**Background**

Molecular biology benches need brief spins all day, to bring droplets to the bottom of small tubes. The large centrifuge is too slow and too far away for this. We want a mini centrifuge to stand at each workplace. It is a low-priced product, and cost matters in every decision.

**Goals**

- Spin at least six 1.5 or 2 ml tubes, or two 8-tube PCR strips. Anything needed for the other tube type is kept in the machine.
- Reach at least 1,600 g at the tips of 1.5 ml tubes.
- No settings: with the power on, shutting the lid starts the spin.
- Cut the drive before the lid's front has opened 5 mm. A finger must not be able to start an open machine.
- Bring the rotor to rest within 10 s.
- Let the user see the rotor. The lid stays open by itself; shutting and freeing it take at most 12 N.
- Change tube type without tools or aiming, at no more than 25 N.
- Stay in place when opposite tubes differ by 0.3 g.

**Constraints**

- Shut: at most 170 mm wide, 210 mm deep and 140 mm high. Mass under 0.7 kg.
- Tubes: body 10.8 mm, rim 13 mm, up to 40 mm long. Strips: pitch 9 mm, 6 mm across under a 7 mm rim.
- Supply: 12 V adapter, 5.5 × 2.1 mm plug, centre positive.
- Parts that hold tubes are autoclaved at 121 °C for 20 minutes. The rest is wiped with 70% ethanol.
- Used in cold rooms at 4 °C.
- 20,000 a year.
- We assemble in house. Regular suppliers cover castings, machining, plastics, pressings, springs, rubber, electronics and finishing.

**Design reasoning**

**Speed and radius**

The 1,600 g target fixes speed and radius together. At 5,000 rpm the tube tips would need a radius of 57 mm, and the machine would grow to the full 170 mm allowed. At 6,000 rpm, tips at 46.8 mm give 1.118 × 10⁻⁵ × 4.68 × 6,000² = 1,880 g, and the case is 149 mm wide. I take 6,000 rpm.

A full 2 ml tube weighs about 3.2 g, with its centre near 33 mm, so it pulls outward with 0.0032 × 628² × 0.033 = 42 N. The rotor must carry that at every place.

**Eight tubes at 42 degrees**

The rims sit on a circle of 21.5 mm radius. Eight places leave 16.5 mm between centres for rims of 13 mm. Ten would leave 13.3 mm, less than the 13.4 mm rim seats, so eight it is, in four opposite pairs.

The tubes lean 42° from upright. Below them a cone covers the motor mounts. A 40 mm long, round-ended 2 ml tube passes that cone with 3.2 mm to spare and the deck with 3.4 mm. At 35° on the same circle it would strike the cone.

Of the 42 N, 42 × cos 42° = 31 N presses each tube sideways. A 3 mm ring under the dish takes this near the tube's middle. A smaller inner lip supports the tube at rest.

**One motor under the rotor**

A belt drive would put the motor beside the spindle, but it needs a second shaft, bearings and a belt. Direct drive stacks motor, rotor and lid to 126 mm, within 140 mm, so height gives no reason for a belt.

The motor is a bought 12 V brushed type of about 10 W, wound for 6,250 rpm under load. Fuse and diode take about 0.5 V, which leaves 6,250 × 11.5 / 12 = 5,990 rpm. It draws 10 / 12 = 0.8 A.

Direct drive leaves the room in front of the motor free. The rotor for strips is stowed there, in a pocket of 82 × 58 mm that opens downward. The pocket's corners are rounded by 7 mm, which leaves the rotor's corners 0.7 mm of play; at 9 mm they would touch.

**Unequal tubes on a light machine**

A difference of 0.3 g at 1,880 g makes a rotating force of 5.5 N. The machine weighs about 5 N, so a rigidly mounted motor would make it walk.

The motor therefore hangs on a 1 mm steel plate in three silicone gel grommets of 5 N/mm. About 0.18 kg moves with it: √(15,000 / 0.18) / 2π = 46 Hz, against 100 Hz at speed. That passes on roughly 1 / ((100/46)² − 1) = 27% of the force, or 1.5 N. Silicone is chosen because it stays soft in a cold room.

During run-up the drive passes through 46 Hz and can swing. The deck's 30 mm opening round the 27.7 mm can, and a cup round the motor's rear boss, stop it after 1.15 mm. Leaning against both, it lowers the tube ends by about 2.1 mm, less than the 3.4 mm above the deck.

**Rotors that press on at any angle**

A nut would hold a rotor, but it takes time and can be forgotten. Both rotors push onto an acetal hub instead. A cone of 8° a side centres them. A 5 × 2 mm O-ring, 9 mm across, squeezes through the 8.2 mm throat and springs out over a 35° step, which draws the rotor down onto the cone.

Two lobes on the hub drive the rotor through any of six gaps. The teeth between the gaps are pointed, so they turn the hub until the lobes slip in. Pulling off peaks at an estimated 19 N.

**A lid that works the switch**

A snap latch freed by lifting the lid at 8 N would lift the 5 N machine with it. I use a hook and a press tab, because pressing pushes the machine onto the bench.

A tongue under the lid's front goes down through a slot, and a sprung hook enters its eye by 1.5 mm. The lever spring gives 8 N at 11.3 mm from the pivot. With the finger 21.5 mm out, pressing starts at 8 × 11.3 / 21.5 = 4.2 N. A second sprung part, a pad beside the tab, lifts the freed lid to 3.5 mm above the ledge it shuts on, so that the hook cannot catch again.

The pad would be the easy place for the lid switch, but a finger on it would then start an open rotor. The tongue's tip works the switch instead. The plunger lies 3.3 mm below the ledge, under a slot 2 mm high. The latched lid presses it 1.9 mm, and it trips 0.5 to 1.1 mm in. It has let go by the time the rim stands 2.2 mm above the ledge.

The switch holds in a relay. When the relay drops out, it disconnects the supply and puts a resistor across the motor, which then brakes as a generator.

The lid's weight passes over the hinge at about 72°. The stop is at 91°, so the lid stays open.

**Materials and tools**

At 20,000 a year, moulds pay for every shaped plastic piece.

- **Rotors:** polypropylene, because ABS softens below 121 °C. The mould halves meet inside the slanted holes, so no slides are needed. Feeding all round the bore keeps shrinkage even and the rotor balanced.
- **Lid:** clear polycarbonate, 2.4 mm thick, and 1.8 mm in its sunk front panel. Acrylic is as clear but splits more readily if a tube strikes it.
- **Housing, base, cowl, latch frame:** ABS with walls of about 2 mm. Only the housing needs slides, for its front windows, rear ports and hinge bores.
- **Lever, pad, hub:** acetal, which slides well without grease.
- **Motor plate:** stamped with all holes in one stroke, so the motor stands central between its mounts.

Motor, grommets, switches, socket, O-ring, hinge pins, screws and feet are bought.

**Order of assembly**

1. The pad goes into the housing. Lid switch, spring and lever are fitted to the latch frame on the bench, and this unit is screwed in, followed by the board.
2. Motor, plate, grommets and hub form a second unit. It drops onto the deck from above, and the cowl covers it.
3. Power switch and socket go into the rear wall.
4. The pad's spring, the base and the feet follow from below, then the strip rotor.
5. The lid is pinned on, and the tube rotor is pushed on last.

**Against the brief**

| Target | Verdict |
|---|---|
| Six tubes or two strips, the rest stowed | Partly missed: eight tubes or 16 strip places, but the base's pocket takes only the strip rotor; the 90 mm tube rotor stays outside while strips are spun |
| 1,600 g | Calculated 1,880 g at 6,000 rpm; 1,600 g needs 5,530 rpm, so the slowest motors must be measured with a full rotor |
| No settings, the shut lid starts the spin | Met: the lid's tongue works the switch |
| Drive cut before 5 mm | Met: 2.2 mm at the latest |
| No start by a finger | Met by the slot and the sunk plunger |
| Rest within 10 s | To be tested; estimate 5 s |
| Visible rotor, lid stays open | Met: clear lid, 91° |
| Lid forces up to 12 N | Estimated 8.5 N to shut, 6.3 N to free; to be tested |
| Change without tools or aiming, 25 N | Partly missed: no tool, and any angle on the hub will do, but the strip rotor must be lined up with its pocket; estimated 19 N to be tested |
| 0.3 g difference | To be tested |
| 170 × 210 × 140 mm | Met: about 149 × 188 × 126 mm, over the power switch |
| 0.7 kg | Met by estimate: 0.5 kg |
| Tube and strip sizes | Met: 11.0 mm holes; tapered 6.15 mm holes at 9 mm pitch |
| 12 V supply and plug | Met: 12 V motor, 5.5 × 2.1 mm socket with +12 V on pin 1, the centre |
| Autoclave | Polypropylene suits it; rotor fit after cycles to be tested |
| Ethanol wiping, 4 °C | To be tested |
| 20,000 a year | Moulds and stamping suit it; our assembly time is still to be worked out |
| Low cost | Not costed; parts, tools and assembly have to be priced before release |

Some weak spots remain, and the first two can hurt someone. Nothing locks the lid, so a quick user can open it over a coasting rotor; before release, pressing the tab must stop the drive, and the lid must stay locked until the rotor rests. The lock, its place by the lever, the tab's switch and the way to sense a resting rotor have to be worked out. There is no cut-out for a badly unbalanced load: a lone full 2 ml tube shakes the 5 N machine with 42 × 0.27 = 11 N and can walk it off the bench. Before release, the drive must cut out under such a load and stay off until the lid is opened. The sensor and its trip level have to be worked out: it must put up with the 1.5 N from a 0.3 g difference, and with the swing at 46 Hz during run-up. The lid is a guard and does not hold back aerosols. Speed follows the supply voltage. Pulling a rotor takes more force than the machine weighs, so the other hand must hold the housing. The strip rotor is reached only by lifting the machine.

The pocket must take either rotor at any angle before release; whether the 22 mm of depth and 14 mm of height still allowed suffice has to be worked out.

The model that follows has none of these three changes yet, and each holds up its release.

design.py (build123d, millimetres) builds the pieces and their assembly, and ends with product, the parts list, where each made piece names the folder of its shop programs. Its other words: bodies: what moves as one, the first standing still; joins: how the copies of a body hold; joints: a tree, each at 0 in the pose drawn; after: joints that move first; holds_by: the pair that keeps a setting, or hand, or load; lifted: off the floor for this move; stops: copies that meet at the end of a range; followers: pushed along until they touch; springs: their two ends; order: each copy with the way it comes from, and how far; show: about six seconds of the product at work; comes_out: pulls right out; along: threaded on before the wire is fixed; tube: a soft hose that may be pinched shut; prop: only held or worked on; limbs: a latch, tab or flap that bends as part of its piece; yearly: how many are made in a year; spec: the ratings, loads, sizes and flows of such a product; harnesses: wires and cables with their ends, holds and runs, cut to length. Part 1 of 2:

FILE: design.py
"""Mini centrifuge: 8 x 1.5 ml, 6,000 rpm, 12 V. The rotor turns about z; the release is at the front, toward -y."""
from itertools import accumulate
from math import cos, degrees, radians, sin, tan

from build123d import *


# Case. Outlines are right halves, from the end of the straight back round to the front.
WALL, BOTTOM, DECK = 2, 2, 54
FOOT_LINE = [(44, 79), (60.5, 68), (70, 50), (74, 30), (74, 0), (70, -35), (60.5, -68), (41, -94), (0, -105.5)]
SHOULDER_LINE = [(40, 76), (54, 68), (61, 52), (65, 31), (67, 0), (64.5, -31), (55.5, -62), (36, -83.5), (0, -92)]
DECK_LINE = [(34, 64), (46, 60), (54.5, 50), (61, 30), (63.5, 0), (61, -30), (52.5, -60), (34, -81), (0, -90.5)]
LID_LINE = [(37, 68), (50.5, 64), (58.5, 52), (64.3, 30.5), (66.7, 0), (64.2, -30.5), (55.3, -61.6), (35.8, -83.7), (0, -93.7)]
CROWN_LINE = [(8, 68), (26, 63.5), (43, 53), (60, 29), *LID_LINE[4:]]  # the dome loses its rear corners as it rises
LEDGE = [(-60, 35.5), (-25, 37.5), (5, 42.5), (35, 48.5), (64, 52.5)]  # y, z along the ledge
RIM = [(-80, 35.5), (-45, 36.5), (-22, 39), (0, 45.5), (15, 50.5), (35, 53), (62, 53.3)]  # the lid's rim meets the ledge in front, and waves along the deck's wall
LEDGE_LOW, LEDGE_HIGH = LEDGE[0][1], LEDGE[-1][1]
CROWN_Y, LEAN = 10, 0.0012  # deck wall and lid draw in toward the crown by this share for each mm of height
RECESS_W, RECESS_DEEP = 32, 2.2
SLOT_END, SLOT_TOP, NOTCH_TOP, SILL_Z = -28, 37.5, 38.5, 31
DAIS_D, DAIS_H, MOTOR_HOLE = 54, 3, 30
CASE_SCREWS = [(s * x, y) for x, y in ((51.5, -28), (42, 45)) for s in (1, -1)]
CASE_BOSS_Z = 41
PORT_X, PORT_Z, ROCKER_CUT, SOCKET_HOLE = 22, 27, (19.2, 13.1), 8.3
BIG, BIG_L, BIG_PILOT, BIG_CLEAR = 2.9, 9.5, 2.3, 3.4  # tapping screws
SMALL, SMALL_L, SMALL_PILOT, SMALL_CLEAR, SMALL_BOSS = 2.2, 6.5, 1.7, 2.7, 5

# Lid and hinge
LID_WALL, LID_H, DOME_Y, CREASE_DEEP = 2.4, 72, 20, 0.6
CREASE = [(-90, 30), (-6, 128)]  # y, z of the slanted plane that bounds the sunk front panel
HINGE_Y, HINGE_Z, OPEN = 71.5, 56.5, 91
BAR_HALF, BAR_R, BAR_BACK = 44, 3, 75.5
KNUCKLE_X, KNUCKLE_W, KNUCKLE_R, KNUCKLE_H = 31.5, 4.5, 3.2, 20  # a gusset spreads the stop's load up the lid's back
HINGE_PIN_D, HINGE_PIN_L, PIN_PLAY, KNURL, PLAY = 3, 20, 0.05, 0.12, 0.3  # only the raised knurls bite

# Latch: a tongue under the lid's rim goes through the slot, where the hook takes its eye and its tip presses the lid switch
TONGUE_X, TONGUE_Y, TONGUE_W, TONGUE_T, TONGUE_TIP = -21.5, -89.1, 10, 2.1, 29.5
TONGUE_LEAN, TONGUE_SKEW = 8, 18.5  # it lies along the lid's swing, and along the deck's wall
EYE_W, EYE_Z, EYE_TOP, HOOK_W = 5.2, 32.5, 36.3, 4
CATCH, CATCH_ANGLE, LATCH_LIFT = 1.5, 25, 0.8  # the catch follows the hook's arc; the latched rim stands so far over the ledge
SWITCH_SIZE, SWITCH_TURN, PLUNGER_AT, PLUNGER_OFF = (13.3, 5.3, 7), -24, (-23, -89), 3.5
PLUNGER_D, PLUNGER_H, PLUNGER_TRAVEL, SWITCH_TOP = 2, 4.2, 3.3, 28  # it trips 0.5 to 1.1 in; the latched lid presses it 1.9
SWITCH_Z = SWITCH_TOP - SWITCH_SIZE[2]

# Release tab, and the pad that lifts the freed lid
RELEASE_X, TAB_W, LEVER_Z, TAB_TOP, TAB_BACK, TAB_FRONT, TAB_NOSE = 9.5, 11.5, 29, 35.2, -87, -100, -105
PIVOT_Y, PIVOT_Z, RELEASE_SWING, ARM_W, ARM_R, TRUNNION_D, TRUNNION_L = -80, 49.8, 9, 7.5, 2, 3, 2.6
PAD_X, PAD_W, PAD_Z, PAD_TOP, PAD_BACK, PAD_FRONT, PAD_TRAVEL = -8, 15, 30, 39, -85, (-95, -96.5), 4
STEM_Y, STEM_D, STEM_END, PEG_D, PEG_L = -90.5, 3.7, 12, 4.3, 12
SPRING_L, SPRING_Z, SPRING_Y = 16.5, 38.5, PIVOT_Y + ARM_R + 0.1
LEVER_SPRING, LIFTER_SPRING = (6, 0.7, 8, 21), (5, 0.5, 14, 22)  # across, wire, active coils, free length
GUIDE_TOP = PAD_TOP - WALL - SPRING_L
FRAME_Z, FRAME_SCREWS, SEAT_Z, WELL_ROOF, RIB_T = 26.5, [(21, -72), (-33, -72)], 46.5, 1.6, 1.4

# Drive
MOTOR_D, MOTOR_L, MOTOR_BOSS, MOTOR_HOLES, SHAFT_D, SHAFT_L, TAG_X = 27.7, 47, 10, 16, 3.175, 16, 10
MOUNT_R, GROMMET_D, GROMMET_NECK, GROMMET_H, POST_D, WASHER_T = 21.5, 11, 8.5, 6.5, 6, 1  # on soft gel the drive rings near 50 Hz, half its running speed
SHEET, PLATE_CORNER, SWAY = 1, 6.5, (MOTOR_HOLE - MOTOR_D) / 2
GROMMET_Z = DECK + DAIS_H
MOTOR_Z = GROMMET_Z + (GROMMET_H - SHEET) / 2
COWL_D, COWL_TOP_D, COWL_H, COWL_HOLE, COWL_COLLAR, COWL_SCREW_R = 79, 49, 16, 21, 1.5, 30.5

# Coupling; z = 0 is the foot of the cone that the rotor sits on
HUB_Z, HUB_H, HUB_UNDER, HUB_BORE, SLINGER_D, SLINGER_T = DECK + 17.5, 12, 7.5, 3.2, 17, 1
THROAT, CONE_H, CONE_ANGLE = 8.2, 7.5, 8
RING_BORE, RING_CORD, GROOVE_W = 5, 2, 2.6
RING_Z = CONE_H + GROOVE_W - RING_CORD / 2
MOUTH, STEP_Z, STEP_ANGLE, SLEEVE_D = 10.6, RING_Z - 0.55, 35, 14.4  # the O-ring bears on the step, and draws the rotor onto the cone
LOBE_W, LOBE_TOP, DOGS, DOG_FLANK, DOG_LEAD, DOG_H = 2.4, -0.4, 6, 3.2, 0.5, 6

# Rotors
ROTOR_D, ROTOR_RIM_Z, ROTOR_TOP_D, ROTOR_TOP, ROTOR_FLOOR, ROTOR_WALL = 90, 9.3, 74, 20.8, 10, 3.5
BOWL_D, SEAT_TOP, BOSS_D, BOSS_TOP = 67, 19.8, 16, 16.5
STAY_R, STAY_T, STAY_Z, LIP_R, LIP_T, LIP_Z = 34.5, 3, 8, 22, 1.6, 5.5
PLACES, TILT, PLACE_R, PLACE_Z, ROTOR_TURN = 8, 42, 21.5, 16.1, 5  # the tubes lie a little flat and high, so that 2 ml ones clear the cowl too
TUBE_HOLE, LEAD_IN = 11, 0.5  # tube 1.5 hole, tube 2 hole
TUBE_D, TUBE_RIM, TUBE_RIM_T, TUBE_L, TUBE_CONE, TUBE_TIP, CAP_H = 10.8, 13, 1.2, 39, 18, 2.2, 8  # tube 1.5
STRIP_L, STRIP_FLOOR, STRIP_FLAT, STRIP_WING, STRIP_TILT, STRIP_T, STRIP_BOSS = 74, 6.5, 15.5, 13, 40, 3.2, 12.5
STRIP_PITCH, STRIP_HOLE, STRIP_CONE, STRIP_ROW = 9, 6.15, 17, 7.5  # tube 0.2 hole at pitch 9; the cone bears just under the tube's centre of mass, and the tip is free

# Base
POCKET_Y, POCKET_SIZE, POCKET_R, POCKET_TOP, WELL_D = -48, (82, 58), 7, 24, 8.4
FEET, FOOT_D, FOOT_H = [(s * x, y) for x, y in ((26, -87), (40, 64.5)) for s in (1, -1)], 10, 3
STOW_Z = POCKET_TOP - 0.2 - DOG_H
FINGER_X, FINGER_T, FINGER_W, FINGER_LEAN, BARB = 3.7, 1.9, 3.4, 3, 0.85
BARB_Z = STOW_Z - STEP_Z
FINGER_END, FINGER_ROOT = BARB_Z - 3.8, FINGER_X - 0.8

# Board
BOARD_Y, BOARD_SIZE, BOARD_T, BOARD_SCREW_X = -34.5, (68, 30), 1.6, 30
BOARD_SCREWS = [(s * BOARD_SCREW_X, BOARD_Y) for s in (1, -1)]

# Power switch: a sprung plunger in the rocker's stem rides over the contact blade's fulcrum, and tips the blade onto the fixed contact. z = 0 is the rocker's pivot
ROCKER_SWING, ROCKER_HALF, ROCKER_UNDER, ROCKER_PIN_D, ROCKER_PIN_L, ROCKER_STEM_D, ROCKER_STEM_L = 24, 7, 1.5, 2, 11.8, 4.4, 7.2
CLICK_D, CLICK_L, CLICK_R, CLICK_TRAVEL, CLICK_SPRING_L = 2.8, 5, 1, 0.8, 6
CLICK_SPRING = (CLICK_D, 0.4, 8, 8.5)  # across, wire, active coils, free length
BLADE_SIZE, BLADE_TILT, FULCRUM_Z, CHAMBER_FLOOR, TERMINAL_X, TERMINAL_T = (8.6, 4.6, 0.5), 10, -9, -10, 3.5, 0.8
CLICK_REACH = (-FULCRUM_Z * cos(radians(BLADE_TILT)) - BLADE_SIZE[2] - CLICK_R) / cos(radians(ROCKER_SWING / 2 + BLADE_TILT)) + CLICK_R
CLICK_SEAT = CLICK_L - CLICK_REACH

UP = (Align.CENTER, Align.CENTER, Align.MIN)
DOWN = (Align.CENTER, Align.CENTER, Align.MAX)


def slope(angle):
    return tan(radians(angle))


def ring(radius, count, start):
    return [(radius * cos(a), radius * sin(a)) for a in (radians(start + k * 360 / count) for k in range(count))]


def post(spots, d, z0, z1, draft=0.75, mode=Mode.ADD):
    """Round posts or cored holes, d across at z0, that narrow toward z1."""
    ends = (d / 2, d / 2 - abs(z1 - z0) * slope(draft))
    with Locations(*[(x, y, min(z0, z1)) for x, y in spots]):
        if draft:
            Cone(*(ends if z1 > z0 else ends[::-1]), abs(z1 - z0), align=UP, mode=mode)
        else:
            Cylinder(d / 2, abs(z1 - z0), align=UP, mode=mode)


def block(x, y, size, z0, z1, draft=1, corner=0):
    """A rib or pocket of this size at z0, that narrows toward z1; with a negative draft it widens."""
    high = abs(z1 - z0)
    if draft < 0:
        return block(x, y, [v - 2 * high * slope(draft) for v in size], z1, z0, -draft, corner)
    with BuildPart() as rib:
        with BuildSketch():
            RectangleRounded(*size, corner) if corner else Rectangle(*size)
        extrude(amount=high, taper=draft)
    return Pos(x, y, z0) * Rot(180 * (z1 < z0), 0, 0) * rib.solid()


def across(profile, x0, x1):
    """A profile of y, z points, drawn along x."""
    return Solid.extrude(Face(Wire.make_polygon([(x0, y, z) for y, z in profile])), (x1 - x0, 0, 0))


def skewed(profile, w):
    """A profile of y, z points at the tongue's middle, drawn along the deck's wall to this width."""
    shift = w * slope(TONGUE_SKEW)
    return Solid.extrude(Face(Wire.make_polygon([(TONGUE_X - w / 2, y + shift / 2, z) for y, z in profile])), (w, -shift, 0))


def turned(profile):
    """A profile of r, z points, turned about z."""
    return Solid.revolve(Face(Wire.make_polygon([(r, 0, z) for r, z in profile])), 360, Axis.Z)


def outline(half, inset, z, share=1, toward=CROWN_Y, shape=None):
    """A closed outline at height z, moved in by inset and drawn toward a point on y to this share of its size, and so far into another shape."""
    points, ends = ([Vector(x, y) for x, y in line + [(-x, y) for x, y in line[-2::-1]]] for line in (half, shape or half))
    steps = [0, *accumulate((b - a).length for a, b in zip(points, points[1:]))]
    points = [b + (a - b) * min(share, 1) ** 4 for a, b in zip(points, ends)]
    curve, crown = Edge.make_spline(points, [(1, 0, 0)] * 2, parameters=steps, scale=False), Vector(0, toward)
    inward = [curve.tangent_at(p).cross(Vector(0, 0, 1)) for p in points]
    points = [crown + (p + n * inset - crown) * share + Vector(0, 0, z) for p, n in zip(points, inward)]
    return Wire([Edge.make_spline(points, [(share, 0, 0)] * 2, parameters=steps, scale=False), Edge.make_line(points[-1], points[0])])


def lean(z):
    return 1 + LEAN * (DECK - z)


def below(line, drop=0):
    """All that lies below a wave of y, z points."""
    wave = [Vector(-120, y, z - drop) for y, z in line]
    rest = Wire.make_polygon([wave[-1], (-120, 140, wave[-1].Z), (-120, 140, -30), (-120, -140, -30), (-120, -140, wave[0].Z), wave[0]], close=False)
    return Solid.extrude(Face(Wire([Edge.make_spline(wave, [(0, 1, 0)] * 2), *rest.edges()])), (240, 0, 0))


def skirt(inset):
    return Solid.make_loft([outline(FOOT_LINE, inset, BOTTOM - 0.2 * bool(inset)), outline(SHOULDER_LINE, inset, DECK)])


def deck(inset, top):
    return Solid.make_loft([outline(DECK_LINE, inset, z, lean(z)) for z in (LEDGE_LOW - 5, top)])


def case(inset):
    """The housing's outer form, or its room with the wall as inset: skirt, raised deck with the front recess, and the motor's dais."""
    with BuildPart() as form:
        add(deck(inset, DECK - inset))
        if not inset:
            fillet(form.edges().group_by(Axis.Z)[-1], 0.8)
        add(skirt(inset) & below(LEDGE, inset))
        recess = block(0, -90, (RECESS_W + 2 * inset, 24), LEDGE_LOW - inset, DECK + 1, -1)
        add(recess - deck(inset + RECESS_DEEP, DECK + 2), mode=Mode.SUBTRACT)
        post([(0, 0)], DAIS_D - 2 * inset, DECK - inset, GROMMET_Z - inset, 5)
    return form.part


MOUNTS, COWL_SCREWS = ring(MOUNT_R, 3, -90), ring(COWL_SCREW_R, 3, 90)
HINGE = Axis((0, HINGE_Y, HINGE_Z), (1, 0, 0))
BACK_RISE = Vector(0, SHOULDER_LINE[0][1] - FOOT_LINE[0][1], DECK - BOTTOM)
BACK = Plane(Vector(0, FOOT_LINE[0][1], BOTTOM) + BACK_RISE * ((PORT_Z - BOTTOM) / BACK_RISE.Z), (-1, 0, 0), BACK_RISE.cross(Vector(1, 0, 0)))
ROCKER_AT, SOCKET_AT = BACK.location * Pos(PORT_X, 0), BACK.location * Pos(-PORT_X, 0)
ROCKER_OFF = Rot(0, -ROCKER_SWING / 2, 0)
CLICK_AT, BLADE_AT = ROCKER_AT * ROCKER_OFF * Pos(0, 0, CLICK_SEAT), ROCKER_AT * Pos(0, 0, FULCRUM_Z) * Rot(0, BLADE_TILT, 0)


def hinge_bores(d, x0, x1):
    return [Solid.make_cylinder(d / 2, x1 - x0, Plane((s * x0, HINGE_Y, HINGE_Z), z_dir=(s, 0, 0))) for s in (1, -1)]


def on_tongue(z, depth=0):
    """y, z of the shut lid's tongue, so deep under its inner face."""
    return TONGUE_Y + (LEDGE_LOW - z) * slope(TONGUE_LEAN) - depth, z


def pressed(y):
    """The height of the tab's underside at y, at the end of its swing."""
    return PIVOT_Z - (PIVOT_Z - LEVER_Z) / cos(radians(RELEASE_SWING)) + (y - PIVOT_Y) * slope(RELEASE_SWING)


def pad_outline(grow=0):
    left, right = PAD_X - PAD_W / 2 - grow, PAD_X + PAD_W / 2 + grow
    return (left, PAD_FRONT[0] - grow), (right, PAD_FRONT[1] - grow), (right, PAD_BACK + grow), (left, PAD_BACK + grow)


def front_windows(front=-108):
    """From the left: the slot, the pad's window, the notch, and the tab's window, whose floor ends its swing."""
    back, tab_top = -85.5, LEDGE_LOW + 0.1
    with BuildPart() as windows:
        with BuildSketch(Plane.XZ.offset(83)) as slot:
            with Locations((SLOT_END, LEDGE_LOW)):
                Rectangle(PAD_X - SLOT_END, SLOT_TOP - LEDGE_LOW, align=Align.MIN)
            fillet(slot.vertices().group_by(Axis.Y)[-1], 1)
        extrude(amount=-front - 83)
        add(across([(back, SILL_Z), (back, PAD_TOP), (front, PAD_TOP), (front, SILL_Z)], PAD_X - PAD_W / 2 - PLAY, PAD_X + PAD_W / 2 + PLAY))
        add(across([(back, LEDGE_LOW), (back, NOTCH_TOP), (front, NOTCH_TOP), (front, LEDGE_LOW)], PAD_X, RELEASE_X - TAB_W / 2))
        add(across([(back, pressed(back)), (back, tab_top), (front, tab_top), (front, pressed(front))], RELEASE_X - TAB_W / 2 - PLAY, RELEASE_X + TAB_W / 2 + PLAY))
    return windows.part


def front_wells():
    """The slot goes down through the ledge, whose edge backs the tongue, and the pad sinks behind its sill."""
    edge = TONGUE_Y - TONGUE_T - PLAY
    with BuildPart() as wells:
        with BuildSketch(Plane.XY.offset(PAD_Z - PAD_TRAVEL - 2)):
            Polygon(*pad_outline(PLAY + 0.1), align=None)
        extrude(amount=SILL_Z - PAD_Z + PAD_TRAVEL + 2, taper=1)
        add(skewed([(edge - 0.1, SILL_Z), (edge, LEDGE_LOW), (edge + 8.5, LEDGE_LOW), (edge + 8.5, SILL_Z)], 2 * (TONGUE_X - SLOT_END)))
    return wells.part


def rear_ports(reach=3):
    """The openings for the power switch and the socket."""
    with BuildPart() as ports:
        with BuildSketch(Plane.XZ.offset(WALL + 1 - BACK.origin.Y)):
            with Locations((ROCKER_AT.position.X, PORT_Z)):
                Rectangle(*ROCKER_CUT)
            with Locations((SOCKET_AT.position.X, PORT_Z)):
                Circle(SOCKET_HOLE / 2)
        extrude(amount=-WALL - 1 - reach)
    return ports.part


def pry_slots(reach=6):
    """Behind each hinge pin's inner end: a blade levers the pin out when the lid is changed."""
    size = (4, reach, HINGE_PIN_D - 1)
    return [Solid.make_box(*size, Plane((s * (BAR_HALF - HINGE_PIN_L - 1) - size[0] / 2, HINGE_Y - 0.5, HINGE_Z - size[2] / 2))) for s in (1, -1)]


def hinge_bar():
    """The bar along the back: rounded in front, with round ends and a trough for each knuckle."""
    with BuildPart() as bar:
        front = HINGE_Y - BAR_R - 0.1
        add(block(0, (front + BAR_BACK) / 2, (2 * BAR_HALF, BAR_BACK - front), LEDGE_HIGH - 1, HINGE_Z + BAR_R, 1, 3.3))
        fillet(bar.edges().group_by(Axis.Z)[-1], BAR_R - 0.1)
        with Locations(*[(s * KNUCKLE_X, HINGE_Y, HINGE_Z) for s in (1, -1)]):
            Cylinder(KNUCKLE_R + PLAY, KNUCKLE_W + 2 * PLAY, rotation=(0, 90, 0), mode=Mode.SUBTRACT)
        for s in (1, -1):
            add(block(s * KNUCKLE_X, HINGE_Y, (KNUCKLE_W + 2 * PLAY + 0.02, 12), HINGE_Z - KNUCKLE_R, HINGE_Z + 5, -1), mode=Mode.SUBTRACT)
            # The sill is only behind the pin: in front the shut lid's knuckle has room
            add(block(s * KNUCKLE_X, HINGE_Y - 2, (KNUCKLE_W + 2 * PLAY - 0.02, 5), HINGE_Z - KNUCKLE_R - 0.5, HINGE_Z - 2, -1), mode=Mode.SUBTRACT)
    return bar.part


def bar_core():
    """The bar is hollow from below: deeply between the pins, and less so under them."""
    floor, y = LEDGE_HIGH - WALL - 0.5, HINGE_Y + 0.4
    return block(0, y, (2 * (BAR_HALF - HINGE_PIN_L) - 9, 3.4), floor, HINGE_Z + 0.8, 1.5, 1) + block(0, y, (2 * KNUCKLE_X - KNUCKLE_W - 5, 3.2), floor, HINGE_Z - 3, 1.5, 1)


def make_housing():
    ceiling = DECK - WALL
    with BuildPart() as housing:
        add(case(0))
        add(hinge_bar())
        add([case(WALL), bar_core()], mode=Mode.SUBTRACT)
        # Motor opening with a kerb against spills, grommet posts, and the sockets that the cowl's bosses stand in
        post([(0, 0)], MOTOR_HOLE + 1.8, GROMMET_Z, GROMMET_Z + 0.8, 2)
        post([(0, 0)], MOTOR_HOLE, GROMMET_Z + 1, ceiling, 0, Mode.SUBTRACT)
        post(MOUNTS, POST_D, GROMMET_Z, GROMMET_Z + GROMMET_H)
        post(MOUNTS, BIG_PILOT, GROMMET_Z + GROMMET_H, ceiling, 0, Mode.SUBTRACT)
        post(COWL_SCREWS, SMALL_BOSS + 3, DECK, DECK + 2, 3)
        post(COWL_SCREWS, SMALL_BOSS + 0.6, DECK + 2, DECK, 4, Mode.SUBTRACT)
        post(COWL_SCREWS, SMALL_CLEAR, DECK, ceiling, 0, Mode.SUBTRACT)
        # Bosses for base, latch frame and board
        post(CASE_SCREWS, 6.2, ceiling, CASE_BOSS_Z)
        post(CASE_SCREWS, BIG_PILOT + 0.1, CASE_BOSS_Z, ceiling, 0.5, Mode.SUBTRACT)
        post(FRAME_SCREWS + BOARD_SCREWS, SMALL_BOSS, ceiling, SEAT_Z)
        post(FRAME_SCREWS + BOARD_SCREWS, SMALL_PILOT, SEAT_Z, ceiling + 0.5, 0, Mode.SUBTRACT)
        # A rib shuts the lid switch into its seat
        add(block(SLOT_END - 2.2, -89, (RIB_T, 9), LEDGE_LOW - WALL, SWITCH_TOP + 0.2) & skirt(WALL / 2))
        add(front_windows(), mode=Mode.SUBTRACT)
        add(front_wells(), mode=Mode.SUBTRACT)
        add([rear_ports(), *pry_slots()], mode=Mode.SUBTRACT)
        add(hinge_bores(HINGE_PIN_D + PIN_PLAY, BAR_HALF - HINGE_PIN_L, BAR_HALF + 1), mode=Mode.SUBTRACT)
    return housing.part


def dome(inset):
    """The lid's outer form, or its room with the wall as inset, shut and before the rim is cut."""
    rows = [(z, 1) for z in range(DECK - 27, DECK, 9)]
    rows += [(DECK + (LID_H - inset) * sin(a), cos(a)) for a in map(radians, (0, 8, 16, 24, 32, 40, 48, 56, 64, 72, 80, 87))]
    return Solid.make_loft([outline(LID_LINE, inset, z, share * lean(z), DOME_Y + (CROWN_Y - DOME_Y) * share**8, CROWN_LINE) for z, share in rows])


def knuckles():
    """Each has a flat back, which lies on the bar's sill when the lid is open."""
    with BuildPart() as lugs:
        for s in (1, -1):
            with BuildSketch(Plane.YZ.offset(s * KNUCKLE_X)):
                with Locations((HINGE_Y, HINGE_Z)):
                    Circle(KNUCKLE_R)
                    with Locations(Rot(0, 0, OPEN - 90)):
                        Polygon((KNUCKLE_R, 0), (KNUCKLE_R, BAR_BACK - HINGE_Y), (-11, KNUCKLE_H), (-11, 0), align=None)
                    Polygon((0, 0), (-4.5, 0), (-4.5, -KNUCKLE_R), (0, -KNUCKLE_R), align=None)
            extrude(amount=KNUCKLE_W / 2, both=True)
        add([block(s * KNUCKLE_X, HINGE_Y, (KNUCKLE_W, 26), HINGE_Z, HINGE_Z + h) for s in (1, -1) for h in (KNUCKLE_H + 1, -5)], mode=Mode.INTERSECT)
    return lugs.part


def tongue():
    """Below the eye it is a wedge, on which the hook finds no rest."""
    root = LEDGE_LOW + 5
    blade = [on_tongue(root), on_tongue(EYE_Z), on_tongue(TONGUE_TIP, 0.8), on_tongue(TONGUE_TIP, TONGUE_T - 0.5), on_tongue(TONGUE_TIP + 1.2, TONGUE_T),
             on_tongue(LEDGE_LOW + 1, TONGUE_T), on_tongue(root, 1)]
    eye = [(on_tongue(EYE_Z)[0] - run, EYE_Z + run * slope(CATCH_ANGLE)) for run in (-1, 3)] + [on_tongue(EYE_TOP, 3), on_tongue(EYE_TOP, -1)]
    return skewed(blade, TONGUE_W) - skewed(eye, EYE_W)


def make_lid():
    (y0, z0), (y1, z1) = CREASE
    with BuildPart() as lid:
        add(dome(0))
        add(across([(y0, z0), (y1, z1), (-110, z1), (-110, z0)], -80, 80) - dome(CREASE_DEEP), mode=Mode.SUBTRACT)
        add(below(RIM), mode=Mode.SUBTRACT)
        add(knuckles())
        add(dome(LID_WALL), mode=Mode.SUBTRACT)
        add(hinge_bores(HINGE_PIN_D + 0.2, KNUCKLE_X - KNUCKLE_W, KNUCKLE_X + KNUCKLE_W), mode=Mode.SUBTRACT)
        add(tongue())
    return lid.part


def hook_underside():
    """y, z from the hook's tip, along the catch and down to its arm."""
    y, z = on_tongue(EYE_Z + LATCH_LIFT)
    return [(y - run, z + run * slope(CATCH_ANGLE)) for run in (CATCH, -1)] + [(y + 5, LEVER_Z)]


LEVER_SIDES = [(TONGUE_X - HOOK_W / 2, -1), (RELEASE_X + ARM_W / 2, 1)]


def make_release_lever():
    """The tab and, out of sight, a bar across to the hook and two arms that hang on trunnions."""
    foot, (tip_y, tip_z), hook_top = ARM_R + 0.2, hook_underside()[0], SLOT_TOP - 0.6
    with BuildPart() as lever:
        with BuildSketch(Plane.YZ.offset(RELEASE_X)) as side:
            Polygon((TAB_NOSE, LEVER_Z), (TAB_BACK, LEVER_Z), (TAB_BACK - 0.1, TAB_TOP), (TAB_FRONT, TAB_TOP), (TAB_NOSE, LEVER_Z + 1), align=None)
            fillet(side.vertices().group_by(Axis.Y)[-1].sort_by(Axis.X)[0], 1)
        extrude(amount=TAB_W / 2, both=True)
        # The tab narrows toward its nose
        with BuildSketch(Plane.XY.offset(LEVER_Z)):
            with Locations((RELEASE_X, 0)):
                half = [(TAB_W / 2 - 1.2, TAB_NOSE - 1), (TAB_W / 2, -91), (TAB_W / 2, TAB_BACK + 1)]
                Polygon(*half, *[(-x, y) for x, y in half[::-1]], align=None)
        extrude(amount=10, taper=1, mode=Mode.INTERSECT)
        add([block(RELEASE_X, TAB_FRONT + y, (TAB_W - 3, 0.7), TAB_TOP, TAB_TOP + 0.3, 15) for y in (1.6, 3.2)])  # grip ribs
        # Arms, bar, hook and trunnions
        add(block(RELEASE_X, (TAB_BACK + PIVOT_Y) / 2, (ARM_W - 0.4, PIVOT_Y - TAB_BACK + 2), LEVER_Z, TAB_TOP))
        add(block((RELEASE_X + TONGUE_X) / 2, PIVOT_Y, (RELEASE_X - TONGUE_X, 2 * ARM_R), LEVER_Z, TAB_TOP, 0.6))
        for x, w in ((RELEASE_X, ARM_W), (TONGUE_X, HOOK_W)):
            with BuildPart():
                with BuildSketch(Plane.YZ.offset(x)):
                    Polygon((PIVOT_Y - foot, LEVER_Z), (PIVOT_Y + foot, LEVER_Z), (PIVOT_Y + ARM_R, PIVOT_Z), (PIVOT_Y - ARM_R, PIVOT_Z), align=None)
                    with Locations((PIVOT_Y, PIVOT_Z)):
                        Circle(ARM_R)
                extrude(amount=w, both=True)
                if x == TONGUE_X:
                    add(skewed([*hook_underside(), (PIVOT_Y, LEVER_Z), (PIVOT_Y, hook_top), (tip_y + 1.7, hook_top), (tip_y, tip_z + 0.3)], 2 * w))
                add(block(x, PIVOT_Y, (w, 30), LEVER_Z, DECK, 0.55), mode=Mode.INTERSECT)
        add([Solid.make_cylinder(TRUNNION_D / 2, TRUNNION_L + 1, Plane((x - s, PIVOT_Y, PIVOT_Z), z_dir=(s, 0, 0))) for x, s in LEVER_SIDES])
        # Cored from below
        add(block(RELEASE_X, -94.5, (TAB_W - 5, 11), LEVER_Z, TAB_TOP - WALL, 2), mode=Mode.SUBTRACT)
        add(block(RELEASE_X, -86, (ARM_W - 4, 10), LEVER_Z, TAB_TOP - WALL, 2), mode=Mode.SUBTRACT)
    return lever.part


def make_lid_lifter():
    """The lid's rim presses this pad down, and it lifts the lid when the hook lets go. It works no switch."""
    with BuildPart() as lifter:
        add(Solid.make_loft([Wire.make_polygon([(x, y, z) for x, y in pad_outline(grow)]) for z, grow in ((PAD_Z, 0), (PAD_TOP, -0.1))], ruled=True))
        fillet(lifter.edges().group_by(Axis.Z)[-1].sort_by(Axis.Y)[0], 2.5)
        sides = lifter.edges().group_by(Axis.Z)[-1].sort_by(Axis.X)
        fillet([sides[0], sides[-1]], 1.2)
        # Hollow, with a stem that carries the spring and slides in the base
        add(block(PAD_X, STEM_Y + 0.2, (PAD_W - 4, 6.8), PAD_Z, PAD_TOP - WALL, 1, 2), mode=Mode.SUBTRACT)
        post([(PAD_X, STEM_Y)], STEM_D, PAD_TOP - WALL, STEM_END, 0.5)
        chamfer(lifter.edges().group_by(Axis.Z)[0], 1)
    return lifter.part


def make_spring(d, wire, *_, length=SPRING_L):
    with BuildPart() as spring:
        Cylinder(d / 2, length, align=UP)
        Cylinder(d / 2 - wire, length, align=UP, mode=Mode.SUBTRACT)
    return spring.part


def make_lever_spring():
    return make_spring(*LEVER_SPRING)


def make_lifter_spring():
    return make_spring(*LIFTER_SPRING)


SWITCH_PLACE = Pos(*PLUNGER_AT, SWITCH_Z) * Rot(0, 0, SWITCH_TURN) * Pos(-PLUNGER_OFF, 0)
FRAME_BACK = SPRING_Y + SPRING_L + WALL + 0.5


def switch_pocket():
    """The lid switch's seat, with a notch at one end for its leads."""
    length, width, high = SWITCH_SIZE
    return SWITCH_PLACE * (block(0, 0, (length + 0.2, width + 0.2), 0, high + 1, -1) + block(-length / 2, 0, (4, 3.2), 1, high + 1, -4))


def peg_window():
    """The room under the spring's peg, through the frame's plate."""
    return block(RELEASE_X, SPRING_Y + SPRING_L - PEG_L / 2 - 0.7, (PEG_D + 2, PEG_L + 3), FRAME_Z, SPRING_Z, 3)


def frame_wells(grow):
    """The latch frame's two screw wells, with walls of this thickness."""
    with BuildPart() as wells:
        post(FRAME_SCREWS, 6 + 2 * grow, FRAME_Z, SEAT_Z - WELL_ROOF + 1.8 * grow)
    return wells.part


def make_latch_frame():
    """It carries lever, spring and lid switch, which go into the housing with it as one unit."""
    top, stop, bore = FRAME_Z + WALL, PIVOT_Y - ARM_R, LEVER_SPRING[0] + 2 * PLAY
    seat = SPRING_Y + SPRING_L
    with BuildPart() as frame:
        with BuildSketch(Plane.XY.offset(FRAME_Z)):
            Polygon((-33, -81.5), (-23, -86), (-17, PAD_BACK + PLAY), (2, PAD_BACK + PLAY), (3, stop + 1), (13.3, stop + 1), (13.3, stop - 1.3), (18, stop - 1.3), (27, -76),
                    (27, FRAME_BACK), (-27, FRAME_BACK), (-39, -67), (-39, -77), align=None)
        extrude(amount=WALL)
        # The wall that stops the lever and backs the pad
        add(block(PAD_X + 1, (stop + PAD_BACK + PLAY) / 2, (PAD_W + 2, stop - PAD_BACK - PLAY), top, TAB_TOP, 0.6))
        # Two forks for the trunnions; the deck shuts them
        for x, s in LEVER_SIDES:
            add(block(x + s * (TRUNNION_L / 2 + 0.1), PIVOT_Y, (TRUNNION_L - 0.1, TRUNNION_D + 3.4), top, PIVOT_Z + 1.2, 0.6))
        with BuildSketch(Plane.YZ):
            with Locations((PIVOT_Y, PIVOT_Z + 1.05)):
                SlotCenterToCenter(2, TRUNNION_D + 0.2, rotation=90)
        extrude(amount=30, both=True, mode=Mode.SUBTRACT)
        # The spring's seat, with two cheeks and a long peg
        add(block(RELEASE_X, seat + WALL - 5, (bore + 3.6, 10), top, SPRING_Z + bore / 2, 0.6) - block(RELEASE_X, seat - 5.1, (bore + 0.2, 10), top, DECK, -0.6))
        add(peg_window(), mode=Mode.SUBTRACT)
        add(Solid.make_cone(PEG_D / 2, PEG_D / 2 - 0.4, PEG_L + 1, Plane((RELEASE_X, seat + 1, SPRING_Z), z_dir=(0, -1, 0))))
        # Ribs take the spring's push to the near fork and screw well, and stiffen the plate
        brace, (well_x, well_y) = LEVER_SIDES[1][0] + RIB_T - 0.2, FRAME_SCREWS[0]
        add(block(brace, (PIVOT_Y + 2 + seat) / 2, (RIB_T, seat - PIVOT_Y - 2), top, SPRING_Z + 2, 0.6))
        add(block((brace + well_x) / 2, well_y, (well_x - brace, RIB_T), top, SPRING_Z + 2, 0.6))
        add(block(RELEASE_X - 20, seat + 1, (32, RIB_T), top, SPRING_Z, 0.6))
        # The housing's bosses stand in the tops of the screw wells
        add(frame_wells(1.5))
        add(frame_wells(0), mode=Mode.SUBTRACT)
        post(FRAME_SCREWS, SMALL_BOSS + 0.4, SEAT_Z + 2, SEAT_Z, 5, Mode.SUBTRACT)
        post(FRAME_SCREWS, SMALL_CLEAR, SEAT_Z, FRAME_Z, 0, Mode.SUBTRACT)
        add(SWITCH_PLACE * block(0, 0, [v + 3.2 for v in SWITCH_SIZE[:2]], FRAME_Z - SWITCH_Z, -1.6, 1, 1.6))
        add(switch_pocket(), mode=Mode.SUBTRACT)
    return frame.part


PLATE_OUTLINE = [(x, y, PLATE_CORNER) for x, y in ring(MOUNT_R + 2 * PLATE_CORNER, 3, -90)]
PLATE_HOLES = [(0, 0, MOTOR_BOSS + 0.1), *[(x, y, 2.8) for x, y in ring(MOTOR_HOLES / 2, 2, 0)], *[(x, y, GROMMET_NECK) for x, y in MOUNTS]]


def make_motor_plate():
    with BuildPart() as plate:
        with BuildSketch() as flat:
            Polygon(*[c[:2] for c in PLATE_OUTLINE], align=None)
            fillet(flat.vertices(), PLATE_CORNER)
            for x, y, d in PLATE_HOLES:
                with Locations((x, y)):
                    Circle(d / 2, mode=Mode.SUBTRACT)
        extrude(amount=SHEET)
    return plate.part


def cone_r(z):
    return THROAT / 2 + (CONE_H - z) * slope(CONE_ANGLE)


def make_hub():
    """From below: a disc that flings drips off the motor, two roofed lobes, the cone and the O-ring's groove. The shaft's end on the bore's floor sets its height."""
    disc, groove, head, half = SLINGER_T - HUB_UNDER, RING_BORE / 2, THROAT / 2 - 0.15, LOBE_W / 2
    bore, floor = HUB_BORE / 2, MOTOR_Z + SHAFT_L - HUB_Z
    with BuildPart() as hub:
        add(across([(-half - 0.05, disc), (half + 0.05, disc), (half, LOBE_TOP - half), (0, LOBE_TOP), (-half, LOBE_TOP - half)], -SLEEVE_D, SLEEVE_D))
        post([(0, 0)], SLEEVE_D + 0.4, disc, 0, mode=Mode.INTERSECT)
        add(turned([(0, -HUB_UNDER), (SLINGER_D / 2, -HUB_UNDER), (SLINGER_D / 2 - 0.05, disc), (cone_r(0) + 0.07, disc), (cone_r(0), 0), (THROAT / 2, CONE_H), (groove, CONE_H),
                    (groove, CONE_H + GROOVE_W), (head, CONE_H + GROOVE_W), (head - 0.05, HUB_H - 0.8), (head - 0.8, HUB_H), (0, HUB_H)]))
        add(turned([(0, -HUB_UNDER), (bore + 0.5, -HUB_UNDER), (bore + 0.05, 0.5 - HUB_UNDER), (bore, floor - 6), (bore, floor), (0, floor)]), mode=Mode.SUBTRACT)
    return hub.part


def cowl_form(inset):
    r, top = COWL_D / 2 - 1.35 * inset, COWL_TOP_D / 2 - 0.45 * inset
    return turned([(0, -inset), (r, -inset), (r - 0.05, 1 - 0.1 * inset), (top, COWL_H - inset), (0, COWL_H - inset)])


def make_cowl():
    with BuildPart() as cowl:
        add(cowl_form(0))
        fillet(cowl.edges().group_by(Axis.Z)[-1], 3)
        post([(0, 0)], COWL_HOLE + 3.4, COWL_H, COWL_H + COWL_COLLAR, 5)
        with BuildPart(mode=Mode.SUBTRACT):
            add(cowl_form(WALL))
            fillet(edges().group_by(Axis.Z)[-1], 2)
            post(COWL_SCREWS, SMALL_BOSS + 0.2, COWL_H, 0, mode=Mode.SUBTRACT)
        post([(0, 0)], COWL_HOLE, COWL_H - WALL, COWL_H + COWL_COLLAR, 1, Mode.SUBTRACT)
        post(COWL_SCREWS, SMALL_PILOT, 0, 6.5, 0, Mode.SUBTRACT)
    return cowl.part


def dog_gaps():
    """Slots that flare out and leave pointed dogs, which turn the hub until its lobes slip in. Every other dog is longer, so that one lobe picks the way."""
    half, flare = LOBE_W / 2 + 0.15, 4
    slot = across([(-half, 0), (half, 0), (half, -DOG_FLANK - DOG_LEAD), (half + flare, -DOG_FLANK - DOG_LEAD - flare), (-half - flare, -DOG_FLANK - flare), (-half, -DOG_FLANK)], -8, 8)
    return [slot.rotate(Axis.Z, k * 720 / DOGS) for k in range(DOGS // 2)]


def coupling(top):
    """What is cut from a rotor's sleeve: the cone, the step that the O-ring holds down, and the gaps between the dogs."""
    flare = STEP_Z + (MOUTH - THROAT) / 2 / slope(STEP_ANGLE)
    return [turned([(0, -DOG_H), (cone_r(-1) + 0.06, -DOG_H), (cone_r(-1), -1), (THROAT / 2, CONE_H), (THROAT / 2, STEP_Z), (MOUTH / 2, flare),
                    (MOUTH / 2 + (top - flare) * slope(1), top), (0, top)]), *dog_gaps()]


def dish_r(z):
    return PLACE_R + (z - PLACE_Z) / slope(TILT)


TUBE_PLACES = [Rot(0, 0, k * 360 / PLACES) * Pos(PLACE_R, 0, PLACE_Z) * Rot(0, -TILT, 0) for k in range(PLACES)]


def make_tube_rotor():
    under, top_under, shift = ROTOR_FLOOR - ROTOR_WALL, SEAT_TOP - 2.6, ROTOR_WALL / sin(radians(TILT))
    rim, top, stay, hole, spot = ROTOR_D / 2, ROTOR_TOP_D / 2, STAY_R + STAY_T, TUBE_HOLE / 2, TUBE_RIM / 2 + 0.2

    def beneath(r):
        return r, PLACE_Z + (r - shift - PLACE_R) * slope(TILT)

    with BuildPart() as rotor:
        with BuildSketch(Plane.XZ) as section:
            Polygon((0, -DOG_H), (SLEEVE_D / 2, -DOG_H), (SLEEVE_D / 2 + 0.2, under), (dish_r(under) + shift, under),
                    # Two notched rings: the tubes lie on the lip at rest, and lean on the stay at speed
                    beneath(LIP_R - LIP_T - 0.1), (LIP_R - LIP_T, LIP_Z), (LIP_R, LIP_Z), beneath(LIP_R + 0.3), (dish_r(top_under) + shift, top_under),
                    (STAY_R - 0.15, top_under), (STAY_R, STAY_Z), (stay, STAY_Z), (stay + 0.15, top_under - 2.6), (stay + 1.3, top_under - 3.1),
                    (rim - 2.8, ROTOR_RIM_Z), (rim, ROTOR_RIM_Z), (rim - 0.1, ROTOR_RIM_Z + 1.2), (top, ROTOR_TOP), (BOWL_D / 2, ROTOR_TOP), (BOWL_D / 2 - 0.8, SEAT_TOP),
                    (dish_r(SEAT_TOP), SEAT_TOP), (dish_r(ROTOR_FLOOR), ROTOR_FLOOR), (BOSS_D / 2 + 0.3, ROTOR_FLOOR), (BOSS_D / 2, BOSS_TOP), (0, BOSS_TOP), align=None)
            fillet(section.vertices().group_by(Axis.Y)[-1].sort_by(Axis.X)[-1], 1.5)
            for level, r in ((BOSS_TOP, 1.2), (ROTOR_FLOOR, 1.2), (under, 1.2), (top_under, 1.5)):
                fillet(section.vertices().filter_by(lambda v: v.X > 0 and abs(v.Y - level) < 1e-3), r)
        revolve(axis=Axis.Z)
        add(coupling(BOSS_TOP), mode=Mode.SUBTRACT)
        # Each hole has a lead-in, and a flat seat for the tube's rim
        with Locations(*TUBE_PLACES):
            add(turned([(0, -20), (hole, -20), (hole, -LEAD_IN), (hole + LEAD_IN, 0), (spot, 0), (spot + 1.2, 1.2), (0, 1.2)]), mode=Mode.SUBTRACT)
    return rotor.part


WING = Pos(0, STRIP_FLAT, STRIP_FLOOR) * Rot(STRIP_TILT, 0, 0)
STRIP_PLACES = [Rot(0, 0, a) * WING * Pos((k - 3.5) * STRIP_PITCH, STRIP_ROW) for a in (0, 180) for k in range(8)]


def strip_profile(depth):
    """y, z along the strip rotor's top, or so far below it, from wing tip to wing tip."""
    tip = (WING * Pos(0, STRIP_WING, -depth)).position
    half = [(tip.Y, tip.Z), (STRIP_FLAT + depth * slope(STRIP_TILT / 2), STRIP_FLOOR - depth)]
    return half + [(-y, z) for y, z in half[::-1]]


def strip_hole():
    top, bottom = (STRIP_HOLE / 2 - depth * slope(STRIP_CONE / 2) for depth in (LEAD_IN, STRIP_T))
    return turned([(0, 0), (top + LEAD_IN, 0), (top, -LEAD_IN), (bottom, -STRIP_T), (0, -STRIP_T)])


def make_strip_rotor():
    with BuildPart() as rotor:
        add(across(strip_profile(0) + strip_profile(STRIP_T)[::-1], -STRIP_L / 2, STRIP_L / 2))
        add(block(0, 0, (STRIP_L, STRIP_L), STRIP_FLOOR - STRIP_T, 30), mode=Mode.INTERSECT)
        post([(0, 0)], SLEEVE_D + 0.2, STRIP_FLOOR - STRIP_T, -DOG_H, 1)
        post([(0, 0)], BOSS_D - 1, STRIP_FLOOR, STRIP_BOSS, 2)
        add(coupling(STRIP_BOSS), mode=Mode.SUBTRACT)
        with Locations(*STRIP_PLACES):
            add(strip_hole(), mode=Mode.SUBTRACT)
    return rotor.part


def base_hollows(grow):
    """The strip rotor's pocket and the four screw wells, with walls of this thickness."""
    with BuildPart() as hollows:
        add(block(0, POCKET_Y, [v + 2 * grow for v in POCKET_SIZE], BOTTOM, POCKET_TOP + grow, 1.5, POCKET_R + grow))
        post(CASE_SCREWS, WELL_D + 1.8 * grow, BOTTOM, CASE_BOSS_Z - WALL + grow, 1)
    return hollows.part


BARB_CREST = BARB_Z - BARB / slope(STEP_ANGLE)


def finger_windows():
    """The room behind each finger's barb, which widens up through the pocket's roof."""
    return [block(s * (FINGER_X + 0.7), POCKET_Y, (1.4, FINGER_W + 0.1), BARB_CREST, POCKET_TOP + WALL, -FINGER_LEAN) for s in (1, -1)]


def make_base():
    inside = BOTTOM + WALL
    with BuildPart() as base:
        add(Solid.make_loft([outline(FOOT_LINE, WALL + PLAY, BOTTOM), outline(FOOT_LINE, WALL + PLAY + 0.6, inside)]))
        add(Solid.make_loft([outline(FOOT_LINE, 4.6, inside), outline(FOOT_LINE, 4.7, inside + 4)]))
        add(Solid.make_loft([outline(FOOT_LINE, 6.1, inside), outline(FOOT_LINE, 6, inside + 4)]), mode=Mode.SUBTRACT)
        post(FEET, FOOT_D + 4, inside, FOOT_H + WALL, 30)
        add(base_hollows(WALL))
        add(base_hollows(0), mode=Mode.SUBTRACT)
        post(CASE_SCREWS, BIG_CLEAR, CASE_BOSS_Z, CASE_BOSS_Z - WALL, 0, Mode.SUBTRACT)
        post(FEET, FOOT_D + 0.6, BOTTOM, FOOT_H, 5, Mode.SUBTRACT)
        # The lid lifter's guide and spring seat, and the rib that ends its travel
        front, back = STEM_Y + LIFTER_SPRING[0] / 2 + 0.2, POCKET_Y - POCKET_SIZE[1] / 2 - 0.8
        add(block(PAD_X, (front + back) / 2, (1.6, back - front), inside, PAD_Z - PAD_TRAVEL, 0.6))
        post([(PAD_X, STEM_Y)], STEM_D + 3.3, inside, GUIDE_TOP, 0.6)
        post([(PAD_X, STEM_Y)], STEM_D + 0.1, GUIDE_TOP, inside, 0.5, Mode.SUBTRACT)
        # This cup round the motor's rear boss and the deck's opening stop an unbalanced drive before the tubes can touch anything
        cup_top = MOTOR_Z - MOTOR_L - 1
        post([(0, 0)], MOTOR_BOSS + 2 * SWAY + 3.2, inside, cup_top)
        post([(0, 0)], MOTOR_BOSS + 2 * SWAY, cup_top, inside, mode=Mode.SUBTRACT)
        # Vents behind the motor
        with BuildSketch(Plane.XY.offset(BOTTOM)):
            with Locations((0, 26)), GridLocations(6, 0, 7, 1):
                SlotOverall(30, 2.5, rotation=90)
        extrude(amount=WALL, mode=Mode.SUBTRACT)
        # Two fingers snap over the step in the strip rotor's bore
        add(finger_windows(), mode=Mode.SUBTRACT)
        with BuildPart():
            with BuildSketch(Plane.XZ.offset(-POCKET_Y)):
                Polygon((FINGER_ROOT - 0.05, POCKET_TOP), (FINGER_ROOT - FINGER_T - 0.2, POCKET_TOP), (FINGER_X - FINGER_T, FINGER_END), (FINGER_X - 0.4, FINGER_END),
                        (FINGER_X + BARB, BARB_CREST), (FINGER_X, BARB_Z), align=None)
                mirror(about=Plane.YZ)
            extrude(amount=FINGER_W, both=True)
            add(block(0, POCKET_Y, (20, FINGER_W + 0.3), POCKET_TOP, FINGER_END, 0.6), mode=Mode.INTERSECT)
    return base.part


def make_board():
    with BuildPart() as board:
        with BuildSketch():
            RectangleRounded(*BOARD_SIZE, 2)
            with GridLocations(2 * BOARD_SCREW_X, 0, 2, 1):
                Circle(SMALL_CLEAR / 2, mode=Mode.SUBTRACT)
        extrude(amount=BOARD_T)
    return board.part


# Bought parts

def make_tube():
    r, tip = TUBE_D / 2, TUBE_RIM_T - TUBE_L
    with BuildPart() as tube:
        add(turned([(0, tip), (TUBE_TIP - 0.3, tip), (r - 0.15, tip + TUBE_CONE), (r, 0), (TUBE_RIM / 2, 0), (TUBE_RIM / 2, TUBE_RIM_T), (r, TUBE_RIM_T), (r, TUBE_RIM_T + CAP_H), (0, TUBE_RIM_T + CAP_H)]))
        fillet(tube.edges().group_by(Axis.Z)[0], TUBE_TIP - 0.2)
        fillet(tube.edges().group_by(Axis.Z)[-1], r - 0.3)
    return tube.part


def make_motor():
    with BuildPart() as motor:
        Cylinder(MOTOR_D / 2, MOTOR_L, align=DOWN)
        fillet(motor.edges().filter_by(GeomType.CIRCLE), 1)
        post([(0, 0)], MOTOR_BOSS, 2.5, -MOTOR_L - 3, 0)
        post([(0, 0)], SHAFT_D + 0.05, 2.5, -MOTOR_L - 3, 0, Mode.SUBTRACT)
        post(ring(MOTOR_HOLES / 2, 2, 0), 2.5, 0, -4.5, 0, Mode.SUBTRACT)
        with Locations(*[(x, y, -MOTOR_L) for x, y in ring(TAG_X, 2, 90)]):
            Box(2.8, 0.5, 4.5, align=DOWN)
    return motor.part


def make_motor_shaft():  # its rear end stands out of the boss, and rests on the anvil while the hub is pressed on
    length = SHAFT_L + MOTOR_L + 3.5
    return Pos(0, 0, SHAFT_L - length) * make_pin(SHAFT_D, length, length - 6.5, 9)


def make_grommet():  # as squeezed between dais and washer
    lip, bore = (GROMMET_H - SHEET) / 2, POST_D / 2 - 0.05
    return turned([(bore, 0), (GROMMET_D / 2, 0), (GROMMET_D / 2, lip), (GROMMET_NECK / 2, lip), (GROMMET_NECK / 2, lip + SHEET), (GROMMET_D / 2, lip + SHEET), (GROMMET_D / 2, GROMMET_H), (bore, GROMMET_H)])


def make_screw(d, length, head, head_h, point):
    with BuildPart() as screw:
        add(turned([(0, -length), (0.1 * d if point > 1 else 0.38 * d, -length), (d / 2, point - length), (d / 2, 0), (head / 2, 0), (head / 2, 0.55 * head_h), (0.32 * head, head_h), (0, head_h)]))
        with Locations((0, 0, head_h)):
            for turn in (0, 90):
                Box(0.5 * head, 0.12 * head, 0.5 * head_h, rotation=(0, 0, turn), align=DOWN, mode=Mode.SUBTRACT)
    return screw.part

def make_pin(d, length, knurl_at, knurl=6):
    with BuildPart() as pin:
        Cylinder(d / 2, length, align=UP)
        chamfer(pin.edges().filter_by(GeomType.CIRCLE), 0.2)
        with Locations((0, 0, knurl_at)), PolarLocations(d / 2, 18):  # straight knurl
            Box(KNURL * 2**0.5, KNURL * 2**0.5, knurl, rotation=(0, 0, 45))
    return pin.part


def make_lid_switch():
    with BuildPart() as switch:
        Box(*SWITCH_SIZE, align=UP)
        post([(PLUNGER_OFF, 0)], 2 * PLUNGER_D, SWITCH_SIZE[2], SWITCH_SIZE[2] + 0.7, 30)  # boot
        post([(PLUNGER_OFF, 0)], PLUNGER_D + 0.1, SWITCH_SIZE[2] + 1, SWITCH_SIZE[2] - 2 - PLUNGER_TRAVEL, 0, Mode.SUBTRACT)
    return switch.part


def make_switch_plunger():
    with BuildPart() as plunger:
        post([(PLUNGER_OFF, 0)], PLUNGER_D, SWITCH_SIZE[2] - 2, SWITCH_SIZE[2] + PLUNGER_H, 0)
        fillet(plunger.edges().group_by(Axis.Z)[-1], 0.3)
    return plunger.part


def make_power_switch():
    """The pocket's floor stops the rocker both ways. One terminal ends in the blade's rest and fulcrum, the other in the fixed contact."""
    tip = radians(ROCKER_SWING / 2)
    stop, contact = -ROCKER_HALF * sin(tip) - ROCKER_UNDER * cos(tip), FULCRUM_Z - (TERMINAL_X + TERMINAL_T / 2) * slope(BLADE_TILT)
    with BuildPart() as switch:
        Box(19, 12.7, 11, align=DOWN)
        Box(21, 15, 2, align=UP)
        with Locations((0, 0, 2)):
            Box(16, 10, 2 - stop, align=DOWN, mode=Mode.SUBTRACT)
            Box(BLADE_SIZE[0] + PLAY, BLADE_SIZE[1] + PLAY, 2 - CHAMBER_FLOOR, align=DOWN, mode=Mode.SUBTRACT)
        Cylinder((ROCKER_PIN_D + PIN_PLAY) / 2, ROCKER_PIN_L + 0.2, rotation=(90, 0, 0), mode=Mode.SUBTRACT)
        with Locations((TERMINAL_X, 0, -17), (-TERMINAL_X, 0, -17)):
            Box(TERMINAL_T, 4.8, 17 + contact, align=UP)
        with BuildSketch(Plane.XZ):  # fulcrum
            Polygon((-TERMINAL_T, CHAMBER_FLOOR), (TERMINAL_T, CHAMBER_FLOOR), (0, FULCRUM_Z), align=None)
        extrude(amount=BLADE_SIZE[1] / 2, both=True)
        with BuildSketch(Plane.XZ):  # snap wings
            Polygon((9.5, -WALL), (9.5, -7), (10.1, -WALL), align=None)
            mirror(about=Plane.YZ)
        extrude(amount=2.5, both=True)
    return switch.part


def make_rocker():
    with BuildPart() as rocker:
        with BuildSketch(Plane.XZ):
            with Locations(Rot(0, 0, ROCKER_SWING / 2)):
                Polygon((-ROCKER_HALF, -ROCKER_UNDER), (ROCKER_HALF, -ROCKER_UNDER), (6.8, 3.9), (0, 3), (-6.8, 3.9), align=None)
        extrude(amount=4.8, both=True)
        Cylinder(ROCKER_PIN_D / 2, ROCKER_PIN_L, rotation=(90, 0, 0))
        with Locations(ROCKER_OFF):
            Cylinder(ROCKER_STEM_D / 2, ROCKER_STEM_L, align=DOWN)
            with Locations((0, 0, CLICK_SEAT + CLICK_SPRING_L)):
                Cylinder(CLICK_D / 2 + PIN_PLAY, CLICK_SPRING_L + CLICK_L, align=DOWN, mode=Mode.SUBTRACT)
    return rocker.part


def make_rocker_spring():
    return make_spring(*CLICK_SPRING, length=CLICK_SPRING_L)


def make_rocker_plunger():  # its origin is the spring's seat
    with BuildPart() as plunger:
        Cylinder(CLICK_R, CLICK_L - CLICK_R, align=DOWN)
        Cylinder(CLICK_D / 2, ROCKER_STEM_L + CLICK_SEAT, align=DOWN)
        with Locations((0, 0, CLICK_R - CLICK_L)):
            Sphere(CLICK_R)
    return plunger.part


def make_contact_blade():
    with BuildPart() as blade:
        Box(*BLADE_SIZE, align=UP)
    return blade.part


def make_socket():  # takes a barrel plug 5.5 x 2.1
    return turned([(0, -13), (3.25, -13), (3.25, -8), (4, -8), (4, 0), (5, 0), (5, 2), (2.85, 2), (2.85, -7.5), (1, -7.5), (1, 1), (0, 1)])


def make_nut():
    with BuildPart() as nut:
        with BuildSketch():
            RegularPolygon(6.5, 6, major_radius=False)
            Circle(4, mode=Mode.SUBTRACT)
        extrude(amount=4)
    return nut.part


FLIP = Rot(0, 180, 0)
LID_AT = Pos(HINGE.position) * Rot(-OPEN, 0, 0) * Pos(-HINGE.position)
HUB_AT = Pos(0, 0, HUB_Z) * Rot(0, 0, ROTOR_TURN)
TUBES_AT = [HUB_AT * place for place in TUBE_PLACES]
